We run wet benches and chemical cabinets that carry ultrapure water and hot acids in plastic tube. We need a union elbow: a fitting that joins two equal tubes at a right angle and can be opened again.

1. **Tubes.** Both ports take PFA tube, 19.05 mm outside and 15.8 mm inside. Our bench expander opens its bore by up to 40%.
2. **Media.** Ultrapure water, HF, HCl, sulphuric acid, ammonia and peroxide, up to 180 °C. Wetted parts meet SEMI F57. No metal or grease anywhere.
3. **Pressure.** 6 bar up to 60 °C and 2 bar at 180 °C, without leaks. Each tube must also hold against a 150 N pull.
4. **Passage.** Nowhere narrower than the tube's bore, with no open pockets and no step over 0.2 mm. At 20 l/min of water it may lose 0.05 bar.
5. **Service.** Fitters wear gloves and use a plastic hook spanner that gives up to 3 N·m. A joint must survive five remakes, and a weep must be curable by retightening.
6. **Room.** At most 80 x 80 x 42 mm as delivered. With tubes fitted, at most 55 mm from the centre of the bend to either end. The tubes carry it, so at most 110 g.
7. **Gauge ring.** Some lines add our ring, which clicks as the nut comes home. Supply the fitting without it, but ready for it:
   - seat 27.2 mm in diameter and 2.6 mm wide, with a larger shoulder behind;
   - front shoulder 28.4 mm in diameter and 1.2 mm thick, which the ring snaps over and the nut stops against;
   - two opposite keys at the front shoulder, 3.2 mm wide, reaching 14.5 mm from the axis;
   - 14 teeth on the nut, 1.4 mm square and 1.2 mm high, on a 31.2 mm circle.
8. **Marking.** A flat at least 6 mm wide on both broad faces.
9. **Supply.** 50,000 a year, washed and bagged as complete sets. This is a premium product: purity and tightness come before price, but price still counts at this volume.

## Design

## What the joint has to carry

I design for 7 bar (0.7 MPa), a margin over the 6 bar asked. Lengths are in mm, and places along a leg count from the centre of the bend.

- **Pull on a tube from pressure:** 0.7 x π/4 x 15.8² = 137 N. With the 150 N in the brief on top, a tube under pressure must hold 287 N.
- **Push on a seal 21.5 across:** 0.7 x π/4 x 21.5² = 254 N. The nut must press harder than this.
- **Nut force at 3 N·m:** torque / (thread radius x thread friction + cone radius x friction / sin 32°). At friction 0.1 this is 3000 / (13 x 0.138 + 0.1 x 10.9 / 0.53) = 780 N. At friction 0.2 it is about 400 N.

So in a new joint the nut beats the pressure at either friction, and every piece in its path must take 780 N. The 150 N pull raises the push to 404 N, which at friction 0.2 leaves the seat no sure margin; how far it unloads must be worked out together with its spring.

Acids up to 180 °C, SEMI F57 and the ban on metal and grease leave the fully fluorinated plastics. PFA can be melted and moulded, stays stronger than FEP when hot, and matches the tube. It yields at about 14 MPa cold and creeps, most when hot. The seals must therefore not depend on the nut's force alone.

## Gripping a soft tube without narrowing it

| Option | Result at the brief's limits |
|---|---|
| Ferrule squeezing the tube from outside | The 1.6 wall needs support inside. A support 1.2 thick cuts the bore to 13.4, against 15.8 required. |
| Tube stretched over a bulge on the body | Fewer pieces. But the tube must be stretched on inside the cabinet, and a scratched bulge scraps the elbow. |
| Separate sleeve pressed into the stretched tube | Full bore, bench preparation and a replaceable sealing piece. Two more mouldings per fitting. **Chosen.** |

The sleeve's crest is 21.2, so the tube's bore opens by 21.2 / 15.8 - 1 = 34%, within the expander's 40%. Behind the crest the tube shrinks onto an 18.6 shank and stops at a shoulder. The nut's cone then pinches the tube on the sleeve's nose, and a pull on the tube wedges it tighter.

## Sealing after the plastic has relaxed

A seat pressed by the nut would be enough when new, but its preload fades with hot cycles. I use three seals per port:

1. **Tongue in groove.** The sleeve's tubular tongue is 1.2 thick and the body's groove 1.1 wide. The 0.1 grip acts radially and needs no nut force. Both walls are pressed along 2.6. I estimate about 3 MPa of contact pressure, still to be tested. Each width is held to ±0.015, so the grip stays between 0.07 and 0.13.
2. **Seat at the bore.** A narrow land and a 45° cone meet where both bores are 16.3, so the joint is flush.
3. **Tube on the port's mouth.** The mouth and the back of the bulge both slope at 25°, with 1.45 between them, the estimated wall of the stretched tube.

Land and cone alone offer 49 mm² along the axis. 780 N on that is 16 MPa, above yield. After 0.1 of settling, the lip's flat and the groove's floor also bear. Together they offer 111 mm², which gives 7 MPa.

The tongue must find its groove blind. The socket keeps its tip within 0.15 of centre, and the chamfers catch at least 0.35.

## A thread under the gauge ring's shoulder

The ring fixes the front shoulder at 28.4, and the nut stops against that shoulder, so the thread must be smaller. I choose 1-1/16-14 UNS: 27 across, 1.814 pitch. Its lead angle is 1.3°, so friction holds the nut where it is set.

The socket must clear the stretched tube, about 21.5 across. That leaves 1.45 to 1.6 of wall under the thread roots, up to the flared mouth. At the collar end the section is π/4 x (25² - 21.8²) = 118 mm², so 780 N gives 6.6 MPa. If the tongue leaked, 7 bar in the socket would add a hoop stress of 0.7 x 22.1 / (2 x 1.45) = 5.3 MPa.

Full threads engage over 13.9, about 7.7 turns. One full diameter of engagement would add 13.1 and bring the nut's end to 61 from the centre, over the 55 allowed. The short thread is enough: its shear is 780 / (π x 26 x 13.9 x 0.43) = 1.6 MPa.

The nut seats the sleeve about 1 short of the shoulder and is set at 0.5 short. A quarter turn advances 0.45, which is the reserve for curing a weep.

## Two nuts around one corner

The nut is 37 across its rim. With both nuts home, their faces stand 22.4 from the centre, so the rims miss each other by 5.5 at the inside corner. The collars' back flanges come closer. A flat on each, 13.8 from its axis, widens the mould metal between them from 1.8 to 3.7.

The body could be milled from a block. Even cut down to 28 x 28 x 23.2, a square corner adds about 10 g to a 95 g fitting, two thirds of what the 110 g limit leaves. Each seal groove, 1.1 wide and 4.2 deep at the bottom of a socket, would also have to be cut singly. Round legs 23.2 across, joined by a ball of the same size, keep the wall near 3.7.

## Three mouldings in one resin

At 50,000 elbows and 100,000 each of nuts and sleeves a year, moulding pays for its tools and leaves smooth wetted faces. Molten PFA corrodes steel, so the tools are nickel alloy.

| Piece | Count | Material | Process | What it asks of the shape |
|---|---|---|---|---|
| Body | 1 | PFA | Injection moulded; gate milled flush | Halves part in the plane of the legs; two slides meet at a mitre; bores drafted 0.6°; keys and marking pads open along the pull |
| Sleeve | 2 | PFA | Injection moulded | Side splits form only the waist; no seam on tongue, cone or nose; gate mark sunk in a step, 0.6 clear of the socket |
| Union nut | 2 | PFA | Injection moulded, unscrewing core | Barrel drafted 1.2°; ribs and teeth hold it while the core turns |

There are no bought parts. The tubes and any gauge rings are the user's.

## From the bag to the cabinet

1. Trim, inspect and wash the mouldings.
2. Lay a sleeve in each port, 3.5 short of its seat, so the tongue is stored unstressed.
3. Run each nut on to 5 short of its stop and bag the set.
4. On site, take nuts and sleeves off. Slide the nut onto the tube, then stretch the tube over the sleeve up to the shoulder.
5. Plug the sleeve into the port and tighten the nut.

## Check against the brief

| Need | Verdict |
|---|---|
| 1 Tubes | Met: nut hole 19.4 over the 19.05 tube; bore opened 34% |
| 2 Media, SEMI F57 | One resin throughout, no metal or grease; purity to be tested |
| 3 Pressure | To be tested, cold and at 180 °C. Cold, the hoop stress in the socket is 5.3 MPa at most, below yield |
| 3 Pull of 150 N | Not yet met: I estimate 200 to 300 N from friction, against 287 N with pressure and pull together. The nut's cone needs a ridge that bites the tube's dry outside, sized by pull tests cold and hot; its bite may weaken the tube, which must still hold after five remakes |
| 4 Passage | Not yet met: bore 15.8 at its narrowest, equal to the tube with no margin; to be measured on first shots, also with the nuts tight, which squeezes the noses. Body and sleeves must be moulded with wider bores, by the spread and squeeze found. The sleeves' shanks, close to yield, must grow outside by as much, and the thinned noses must end sooner, before their tips run out. Steps: none at the seats, 0.15 at the noses. Pockets at the noses to be checked with tubes fitted |
| 4 Flow loss | Met by calculation: 1.7 m/s and a loss factor of 1.2 give 0.017 bar |
| 5 Service | Not yet met: the spanner's 3 N·m can crush the nut's narrow stop, which must be widened. Eight long ribs for the hook spanner and 16 short ones for gloves, their hold to be tested; quarter turn in reserve; five remakes, and retightening within 3 N·m, to be tested |
| 6 Room | Met: 71.3 x 71.3 x 37 as delivered; 48.3 from centre to end when tight |
| 6 Mass | Met: 95 g |
| 7 Gauge ring | Sizes met; the click to be tested with rings |
| 8 Marking | Met: 7.4 flat on both faces |
| 9 Supply | Processes suit the volume; not costed |

Weak spots I accept, except the first three:

- **Creep.** The seat's preload fades when hot, and the tongue then carries the seal. Liquid may then reach the 0.1 gaps behind the seat. The brief forbids such a pocket, so the seat needs spring enough to stay shut through hot cycles, to be worked out and tested; it may cost a thinner lip, whose weaker grip on the tongue must be worked out with it.
- **Thin sleeve.** If the mouth took no share, 780 N would put 11.6 MPa on the shank's 67 mm². That is close to yield, and hot PFA yields sooner. The mouth's share must be worked out cold and hot, and the shank thickened outside if that share is too small.
- **Narrow stop.** The nut meets the shoulder on a ring only 0.5 wide. 780 N there would be 18 MPa, so it limits travel and must not be tightened against, least of all with an empty nut, which at 3 N·m reaches about 940 N and 21 MPa. Both are above yield, and a warning won't stop a spanner. The thread must shrink to widen the ring, with the wall under it worked out again. A lower torque is no cure: sparing the ring takes about 2 N·m, which at friction 0.2 presses the seat with only some 270 N, against the 404 N push.
- **Thin nose tip.** The nose thins to less than 0.2, so its mould is vented there and each tip is inspected.
- **Shrinkage.** Thick PFA may shrink more than the tools allow for, so first shots are measured before the seals are finished.

## Grip, bore and seat before release

The model that follows still has the smooth cone, the 15.8 bores and the stiff seat. All three changes hold up its release, the grip first: a tube that slips off sprays hot acid. The nut's stop and the sleeve's shank must be settled by then too.

design.py (build123d, millimetres) builds the pieces and their assembly, and ends with product, the parts list, where each made piece names the folder of its shop programs. Its other words: bodies: what moves as one, the first standing still; joints: a tree, each at 0 in the pose drawn; after: joints that move first; stops: copies that meet at the end of a range; order: each copy with the way it comes from, and how far; show: about six seconds of the product at work; stands: false if it is held, hung or bolted down; comes_out: pulls right out; yearly: how many are made in a year; spec: the ratings, loads, sizes and flows of such a product; tolerances: datums, sizes and fits that matter, by piece.

FILE: design.py
from math import radians, tan

from build123d import *


# Ports for 3/4 inch PFA tube. Places along a leg count from the centre of the bend.
TUBE_OD, TUBE_ID = 19.05, 15.8
LEAST_DRAFT, NUT_DRAFT = tan(radians(0.6)), tan(radians(1.2))

# Thread 1-1/16-14 UNS, right hand
THREAD_D, ROOT_D, PITCH = 27, 25, 25.4 / 14
THREAD_PLAY = 0.3  # the nut's thread is this much larger on all diameters, and drawn at its nominal size
RELIEF_D, RELIEF_END, FIRST_CREST = 24.9, 23.6, 24.2
PORT_END = 39

# Body
LEG_D, CORNER_R = 23.2, 2
BACK_FLANGE_D, RING_SEAT_D, FRONT_FLANGE_D, FLANGE_FLAT = 30.2, 27.2, 28.4, 13.8
COLLAR_START, RING_SEAT_START, RING_SEAT_END, COLLAR_END = 16.4, 18.6, 21.2, 22.4
KEY_W, KEY_L, KEY_TOP = 3.2, 1.9, 14.5
PAD_W, PAD_REACH, PAD_TOP, PAD_R, PAD_EDGE_R, PAD_DRAFT = 8, 11, 12, 1.2, 0.3, 5
GATE_PAD_D, GATE_PAD_TOP, GATE_PAD_H, GATE_PAD_R = 8, 12.5, 3, 1.5

# Seals between body and sleeve
SEAT_BORE, SEAT_LAND, SEAT_D, LIP_D, SOCKET_D = 16.3, 0.3, 18.1, 19.3, 21.5
GROOVE_FLOOR, GROOVE_R, LIP_END, LIP_CHAMFER = 19.4, 0.2, 23.6, 0.2
CONE_D = SEAT_BORE + 2 * SEAT_LAND
SEAT_START = LIP_END - (SEAT_D - CONE_D) / 2  # 45 degree cone
SOCKET_PLAY, GRIP, LEAD_IN, LEAD_IN_L, ROOT_R = 0.3, 0.1, 0.25, 0.75, 0.35
SEAT_SET = 0.1  # land and cone meet first and shut the bore flush; after this set the lip's flat and the groove floor share the load

# Sleeve, at its places when seated
TONGUE_ID, TONGUE_OD, TONGUE_TIP = LIP_D - GRIP, SOCKET_D + GRIP, GROOVE_FLOOR + SEAT_SET
SHOULDER_D, SHANK_D, CREST_D, CREST_L, CREST_R, TIP_D, TIP_R = 20.7, 18.6, 21.2, 1.8, 1.5, 16.1, 0.2
LAND_END, SHOULDER, SHANK_END = 27.5, 30, 37.5
BACK_SLOPE, NOSE_SLOPE = tan(radians(25)), tan(radians(35))
CREST_START = SHANK_END + (CREST_D - SHANK_D) / 2 / BACK_SLOPE
CREST_END = CREST_START + CREST_L
NOSE_TIP = CREST_END + (CREST_D - TIP_D) / 2 / NOSE_SLOPE

# The port's mouth faces the back of the bulge across 1.45, the stretched tube's wall; the crest stays outside
MOUTH_D, THROAT_D = 23.2, 22.1
MOUTH_START = PORT_END - (MOUTH_D - THROAT_D) / 2 / BACK_SLOPE

# Nut, from the face that carries the teeth
NUT_D, NUT_L, RIM_L, CROWN = 37, 24, 1.5, 0.4
BARREL_D, BOSS_D, BOSS_H, EDGE_R = 34.4, 21, 1.4, 0.4
RIB_GROUPS, RIB_W, RIB_D, RIB_END_R, SHORT_RIB_L = 8, 2.6, 36.8, 0.3, 16.2
TEETH, TOOTH_CIRCLE_D, TOOTH_W, TOOTH_H, FIRST_TOOTH = 14, 31.2, 1.4, 1.2, 3
NUT_DEPTH, NUT_CORNER_R, COUNTERSINK, HOLE_D, HOLE_R = 19.6, 1.5, 0.2, 19.4, 0.3
# The pressing cone lies on the flared tube; it is a little flatter than the nose, so it bears hardest over the thick crest
PRESS_D, PRESS_SLOPE, PRESS_R = 23.3, tan(radians(32)), 2.5
PRESS_END = NUT_DEPTH + (PRESS_D - HOLE_D) / 2 / PRESS_SLOPE

# As delivered: lying flat, the sleeves loose in the ports with their tongues unpressed, the nuts run on loosely.
# On a tube, a nut seats its sleeve 1 short of the collar and is tight at 0.5; a quarter turn is left for retightening.
NUT_GAP = 5
SLEEVE_GAP = 3.5
NUT_AT = COLLAR_END + NUT_GAP
NUT_ANGLES = (20.5, 74.5)
PORTS = [Plane((0, 0, 0), x_dir=(0, 1, 0), z_dir=(-1, 0, 0)), Plane((0, 0, 0), x_dir=(1, 0, 0), z_dir=(0, -1, 0))]


def half_section(*corners):
    """The half section of a round feature about Z, from (diameter, place) corners."""
    with BuildSketch(Plane.XZ) as section:
        with BuildLine():
            Polyline([(d / 2, z) for d, z in corners], close=True)
        make_face()
    return section.sketch


def rings(part, z):
    """The round edges at place z, from the smallest."""
    return part.edges().filter_by(GeomType.CIRCLE).filter_by_position(Axis.Z, z - 0.1, z + 0.1).sort_by(SortBy.RADIUS)


def thread_groove():
    """One turn of the 60 degree groove, with a root flat of a quarter pitch."""
    over_d, root = THREAD_D + 0.1, PITCH / 8
    mouth = root + (over_d - ROOT_D) / 2 * tan(radians(30))
    with BuildPart() as groove:
        with BuildLine() as path:
            Helix(PITCH, PITCH, ROOT_D / 2)
        sweep(half_section((ROOT_D, -root), (over_d, -mouth), (over_d, mouth), (ROOT_D, root)), path.line, is_frenet=True)
    return groove.part


def port_outside():
    """Collar and thread of one leg along Z; +X is the outside of the bend."""
    turns = round((NUT_AT - RELIEF_END) / PITCH) + 2
    with BuildPart() as port:
        revolve(half_section(
            (0, COLLAR_END), (RELIEF_D, COLLAR_END), (RELIEF_D, RELIEF_END), (THREAD_D, RELIEF_END + PITCH / 3),
            (THREAD_D, PORT_END - PITCH / 2), (RELIEF_D, PORT_END), (0, PORT_END)), Axis.Z)
        # The groove runs on to the port's end; under the nut it is listed and drawn plain
        with Locations([(0, 0, FIRST_CREST + (turn - 1.5) * PITCH) for turn in range(turns)]):
            add(thread_groove(), mode=Mode.SUBTRACT)
        # Collar: the nut's stop, and the keyed seat for an optional gauge ring, which is not fitted
        with BuildSketch(Plane.XY.offset(COLLAR_START)):
            Circle(BACK_FLANGE_D / 2)
            split(bisect_by=Plane.YZ.offset(-FLANGE_FLAT))
        extrude(amount=RING_SEAT_START - COLLAR_START)
        revolve(half_section(
            (0, RING_SEAT_START), (RING_SEAT_D, RING_SEAT_START), (RING_SEAT_D, RING_SEAT_END),
            (FRONT_FLANGE_D, RING_SEAT_END), (FRONT_FLANGE_D, COLLAR_END), (0, COLLAR_END)), Axis.Z)
        with BuildSketch(Plane.XY.offset(COLLAR_END)):
            Rectangle(KEY_W, 2 * KEY_TOP)
        extrude(amount=-KEY_L)
    return port.part


def port_inside():
    """Bore, lip, seal groove, socket and mouth cone of one leg along Z."""
    with BuildPart() as room:
        revolve(half_section(
            (0, 0), (TUBE_ID, 0), (SEAT_BORE, SEAT_START), (CONE_D, SEAT_START), (SEAT_D, LIP_END),  # bore and seat
            (LIP_D - 2 * LIP_CHAMFER, LIP_END), (LIP_D, LIP_END - LEAD_IN_L),  # lip
            (LIP_D, GROOVE_FLOOR), (SOCKET_D, GROOVE_FLOOR), (SOCKET_D, LIP_END),  # groove
            (SOCKET_D + SOCKET_PLAY, LIP_END + LEAD_IN_L / 2), (THROAT_D, MOUTH_START),  # socket
            (MOUTH_D, PORT_END), (0, PORT_END)), Axis.Z)
        fillet(rings(room, GROOVE_FLOOR), GROOVE_R)
    return room.part


def bend(d):
    """The quarter ball that joins two legs of diameter d."""
    with BuildPart() as ball:
        with Locations(Plane((0, 0, 0), x_dir=(-1, -1, 0), z_dir=(1, -1, 0))):
            Sphere(d / 2)
        Box(d, d, 2 * d, align=(Align.MIN, Align.MIN, Align.CENTER), mode=Mode.INTERSECT)
    return ball.part


def marking_pad():
    """The flat L on top of the bend."""
    with BuildPart() as pad:
        with BuildSketch(Plane.XY.offset(PAD_TOP)) as outline:
            with Locations((PAD_W / 2, PAD_W / 2)):
                Rectangle(PAD_REACH + PAD_W / 2, PAD_W, align=Align.MAX)
                Rectangle(PAD_W, PAD_REACH + PAD_W / 2, align=Align.MAX)
            fillet(outline.vertices(), PAD_R)
        extrude(amount=-2, taper=-PAD_DRAFT)
        fillet(pad.edges().group_by(Axis.Z)[-1], PAD_EDGE_R)
    return pad.part


def make_body():
    with BuildPart() as body:
        with BuildSketch(*PORTS):
            Circle(LEG_D / 2)
        extrude(amount=COLLAR_START)
        add(bend(LEG_D))
        fillet(body.edges().filter_by(GeomType.ELLIPSE), CORNER_R)
        upper_pad = marking_pad()
        add(upper_pad)
        mirror(upper_pad, Plane.XY)
        # Gate pad
        with Locations(Plane.ZX.offset(GATE_PAD_TOP - GATE_PAD_H / 2)):
            Cone((GATE_PAD_D + GATE_PAD_H) / 2, GATE_PAD_D / 2, GATE_PAD_H)
        fillet(body.faces().sort_by(Axis.Y)[-1].edges(), GATE_PAD_R)
        for port in PORTS:
            add(port * port_outside())
        with Locations(PORTS):
            add(port_inside(), mode=Mode.SUBTRACT)
        add(bend(TUBE_ID), mode=Mode.SUBTRACT)
    return body.part


def make_sleeve():
    land_d = TONGUE_OD + 2 * (LAND_END - LIP_END) * LEAST_DRAFT
    with BuildPart() as sleeve:
        revolve(half_section(
            (SEAT_BORE, SEAT_START), (CONE_D, SEAT_START),  # seat land and cone
            (SEAT_D + 2 * SEAT_SET, LIP_END + SEAT_SET), (TONGUE_ID, LIP_END + SEAT_SET),
            (TONGUE_ID, TONGUE_TIP + LEAD_IN_L), (TONGUE_ID + 2 * LEAD_IN, TONGUE_TIP),  # tongue
            (TONGUE_OD - 2 * LEAD_IN, TONGUE_TIP), (TONGUE_OD, TONGUE_TIP + LEAD_IN_L), (TONGUE_OD, LIP_END),
            (land_d, LAND_END), (SHOULDER_D, LAND_END),  # guiding land, and a step that sinks the gate mark
            (SHOULDER_D, SHOULDER), (SHANK_D, SHOULDER), (SHANK_D, SHANK_END),  # tube stop and shank
            (CREST_D, CREST_START), (CREST_D, CREST_END), (TIP_D, NOSE_TIP),  # bulge, and a nose that thins down to the bore
            (TUBE_ID, NOSE_TIP)), Axis.Z)
        fillet([rings(sleeve, z)[0] for z in (LAND_END, SHOULDER)], ROOT_R)
        for z, radius in (CREST_END, CREST_R), (NOSE_TIP, TIP_R):
            fillet(rings(sleeve, z)[-1], radius)
    return sleeve.part


def rib(length):
    """One grip rib of the nut, on +X."""
    with BuildPart() as grip:
        for z in 0, length:
            with BuildSketch(Plane.XY.offset(z)):
                with Locations((RIB_D / 2 - z * NUT_DRAFT, 0)):
                    RectangleRounded(RIB_W, RIB_W - 2 * z * LEAST_DRAFT, EDGE_R, align=(Align.MAX, Align.CENTER))
        loft(ruled=True)
        fillet(grip.edges().group_by(Axis.Z)[-1], RIB_END_R)
    return grip.part


def make_nut():
    rear_d = BARREL_D - 2 * (NUT_L - RIM_L) * NUT_DRAFT
    rib_step = 360 / RIB_GROUPS / 3
    with BuildPart() as nut:
        revolve(half_section(
            (THREAD_D, COUNTERSINK), (THREAD_D + 2 * COUNTERSINK, 0),  # the countersink runs on through the first turn
            (NUT_D, 0), (NUT_D, RIM_L), (BARREL_D, RIM_L), (rear_d, NUT_L),
            (BOSS_D, NUT_L + CROWN), (BOSS_D, NUT_L + BOSS_H), (HOLE_D, NUT_L + BOSS_H),
            (HOLE_D, PRESS_END), (PRESS_D, NUT_DEPTH), (THREAD_D, NUT_DEPTH)), Axis.Z)
        for z, radius in (NUT_L, EDGE_R), (PRESS_END, PRESS_R), (NUT_DEPTH, NUT_CORNER_R), (NUT_L + BOSS_H, EDGE_R):
            fillet(rings(nut, z)[-1], radius)
        fillet([rings(nut, z)[0] for z in (NUT_DEPTH, NUT_L + BOSS_H)], HOLE_R)  # no sharp edge meets the tube
        # A long rib for the hook spanner, then two short ones
        for k, length in enumerate((NUT_L, SHORT_RIB_L, SHORT_RIB_L)):
            with PolarLocations(0, RIB_GROUPS, k * rib_step):
                add(rib(length))
        # Teeth for the optional gauge ring; without it they touch nothing
        with BuildSketch():
            with PolarLocations(TOOTH_CIRCLE_D / 2, TEETH, FIRST_TOOTH):
                RectangleRounded(TOOTH_W, TOOTH_W, EDGE_R)
        extrude(amount=-TOOTH_H)
    return nut.part


CENTRE = Pos(0, 0, NUT_D / 2)
LEFT, FRONT = (CENTRE * port.location for port in PORTS)

if __name__ == "__main__":
    body, sleeve, nut = make_body(), make_sleeve(), make_nut()
    assembly = Compound(children=[
        CENTRE * body,  # Body-1
        LEFT * Pos(0, 0, SLEEVE_GAP) * sleeve,  # Sleeve-1
        FRONT * Pos(0, 0, SLEEVE_GAP) * sleeve,  # Sleeve-2
        LEFT * Location((0, 0, NUT_AT), NUT_ANGLES[0]) * nut,  # Union nut-1
        FRONT * Location((0, 0, NUT_AT), NUT_ANGLES[1]) * nut,  # Union nut-2
    ])


def on_leg(n, place):
    """A point on the axis of leg n."""
    return list(CENTRE.position + PORTS[n - 1].z_dir * place)


def seal_bands(plane, *diameters):
    """Limits and finish of the tongue's or groove's two walls. They shrink together; the width between them sets the grip."""
    return [{"at": list(plane.from_local_coords((0, d / 2, SEAL_AT))), "size": [-SEAL_BAND, SEAL_BAND],
             "width": [-WIDTH_BAND, WIDTH_BAND], "ra": 0.25} for d in diameters]


LEGS = {n: list(port.z_dir) for n, port in enumerate(PORTS, 1)}
BODY_THREADS = [{"male": True, "d": THREAD_D, "pitch": PITCH, "from": list(port.z_dir * PORT_END), "to": list(port.z_dir * RELIEF_END)} for port in PORTS]
NUT_THREADS = [{"male": False, "d": THREAD_D, "pitch": PITCH, "oversize": THREAD_PLAY, "from": [0, 0, 0], "to": [0, 0, NUT_DEPTH - NUT_CORNER_R]}]
NUT_HOME = -360 * NUT_GAP / PITCH
SLEEVE_OUT = PORT_END - TONGUE_TIP
NUT_OFF = 360 * (NOSE_TIP + SLEEVE_GAP + SLEEVE_OUT - NUT_AT + TOOTH_H) / PITCH
RATED_BAR, RATED_C = 7, [-15, 200]
DERATING = [{"celsius": 60, "bar": RATED_BAR}, {"celsius": RATED_C[1], "bar": 2.5}]  # the full pressure holds to 60 C, then falls evenly
NUT_LOAD = 780  # newtons on the pressing cone at 3 N m and the lowest friction; the nut then stands at the collar
SEAL_AT, SEAL_BAND, WIDTH_BAND = LIP_END - 1.5, 0.07, 0.015
FINISH = "#dfe6f2 plastic"  # unpigmented, translucent high-purity PFA

product = {
    "name": "PFA union elbow tube fitting, 3/4 inch",
    "yearly": 50000,
    "pieces": {
        "Body": {"folder": "body", "material": "PFA", "finish": FINISH, "threads": BODY_THREADS},
        "Sleeve": {"folder": "sleeve", "material": "PFA", "finish": FINISH},
        "Union nut": {"folder": "nut", "material": "PFA", "finish": FINISH, "threads": NUT_THREADS},
    },
    "bodies": {"elbow": ["Body-1"], **{f"sleeve {n}": [f"Sleeve-{n}"] for n in LEGS}, **{f"nut {n}": [f"Union nut-{n}"] for n in LEGS}},
    # A sleeve slides out freely once its nut is off; inward, its tongue is pressed into the groove
    "joints": [*[{"name": f"nut {n}", "type": "screw", "on": "elbow", "moves": f"nut {n}", "at": on_leg(n, NUT_AT), "axis": way,
                  "pitch": PITCH, "range": [NUT_HOME, NUT_OFF], "after": {f"sleeve {n}": -SLEEVE_GAP}, "comes_out": True} for n, way in LEGS.items()],
               *[{"name": f"sleeve {n}", "type": "slide", "on": "elbow", "moves": f"sleeve {n}", "at": on_leg(n, LAND_END), "axis": way,
                  "range": [-SLEEVE_GAP, SLEEVE_OUT], "after": {f"nut {n}": NUT_OFF}, "comes_out": True} for n, way in LEGS.items()]],
    "stops": [*[{"joint": f"nut {n}", "at": NUT_HOME, "between": [f"Union nut-{n}", "Body-1"]} for n in LEGS],
              *[{"joint": f"sleeve {n}", "at": -SLEEVE_GAP, "between": [f"Sleeve-{n}", "Body-1"]} for n in LEGS]],
    "order": [{"put": ["Body-1"]},  # the nuts are screwed along their way in
              *[{"put": [f"{piece}-{n}"], "from": way, "travel": 25} for piece in ("Sleeve", "Union nut") for n, way in LEGS.items()]],
    "show": [{"move": {f"{joint} {n}": to for n in LEGS}, "seconds": seconds}
             for joint, to, seconds in (("nut", NUT_OFF, 2.5), ("sleeve", SLEEVE_OUT, 0.8), ("sleeve", -SLEEVE_GAP, 0.8), ("nut", NUT_HOME, 2.5))],
    "stands": False,  # in use it hangs between its two tubes
    "tolerances": {
        "Body": {"features": [seal for port in PORTS for seal in seal_bands(port, LIP_D, SOCKET_D)]},
        "Sleeve": {"features": seal_bands(Plane.XY, TONGUE_OD, TONGUE_ID)},
    },
    "spec": {
        "mates": [[f"Union nut-{n}", f"insert-sleeve port for PFA tubing {TUBE_OD} x {TUBE_ID}", on_leg(n, NUT_AT + NUT_L + BOSS_H), way] for n, way in LEGS.items()],
        "wetted": ["Body-1", "Sleeve-1", "Sleeve-2"], "meets": ["ultrapure water", "HF", "HCl", "H2SO4", "NH4OH", "H2O2"],
        "bar": RATED_BAR, "derating": DERATING, "range_c": RATED_C, "celsius": RATED_C, "use": "wet", "size": [71.5, 71.5, 37], "grams": 95,
        # Between the seated sleeves; the user's tubes, which close the nose and mouth seals, are not drawn
        "flows": [{"of": "ultrapure water", "bar": RATED_BAR, "in": on_leg(1, CREST_END), "out": on_leg(2, CREST_END), "bore": TUBE_ID,
                   "open": {f"sleeve {n}": -SLEEVE_GAP for n in LEGS}}],
        "loads": [{"in": "Body-1", "bar": RATED_BAR}, *[{"on": f"Union nut-{n}", "newtons": NUT_LOAD, "way": way} for n, way in LEGS.items()]],
    },
}
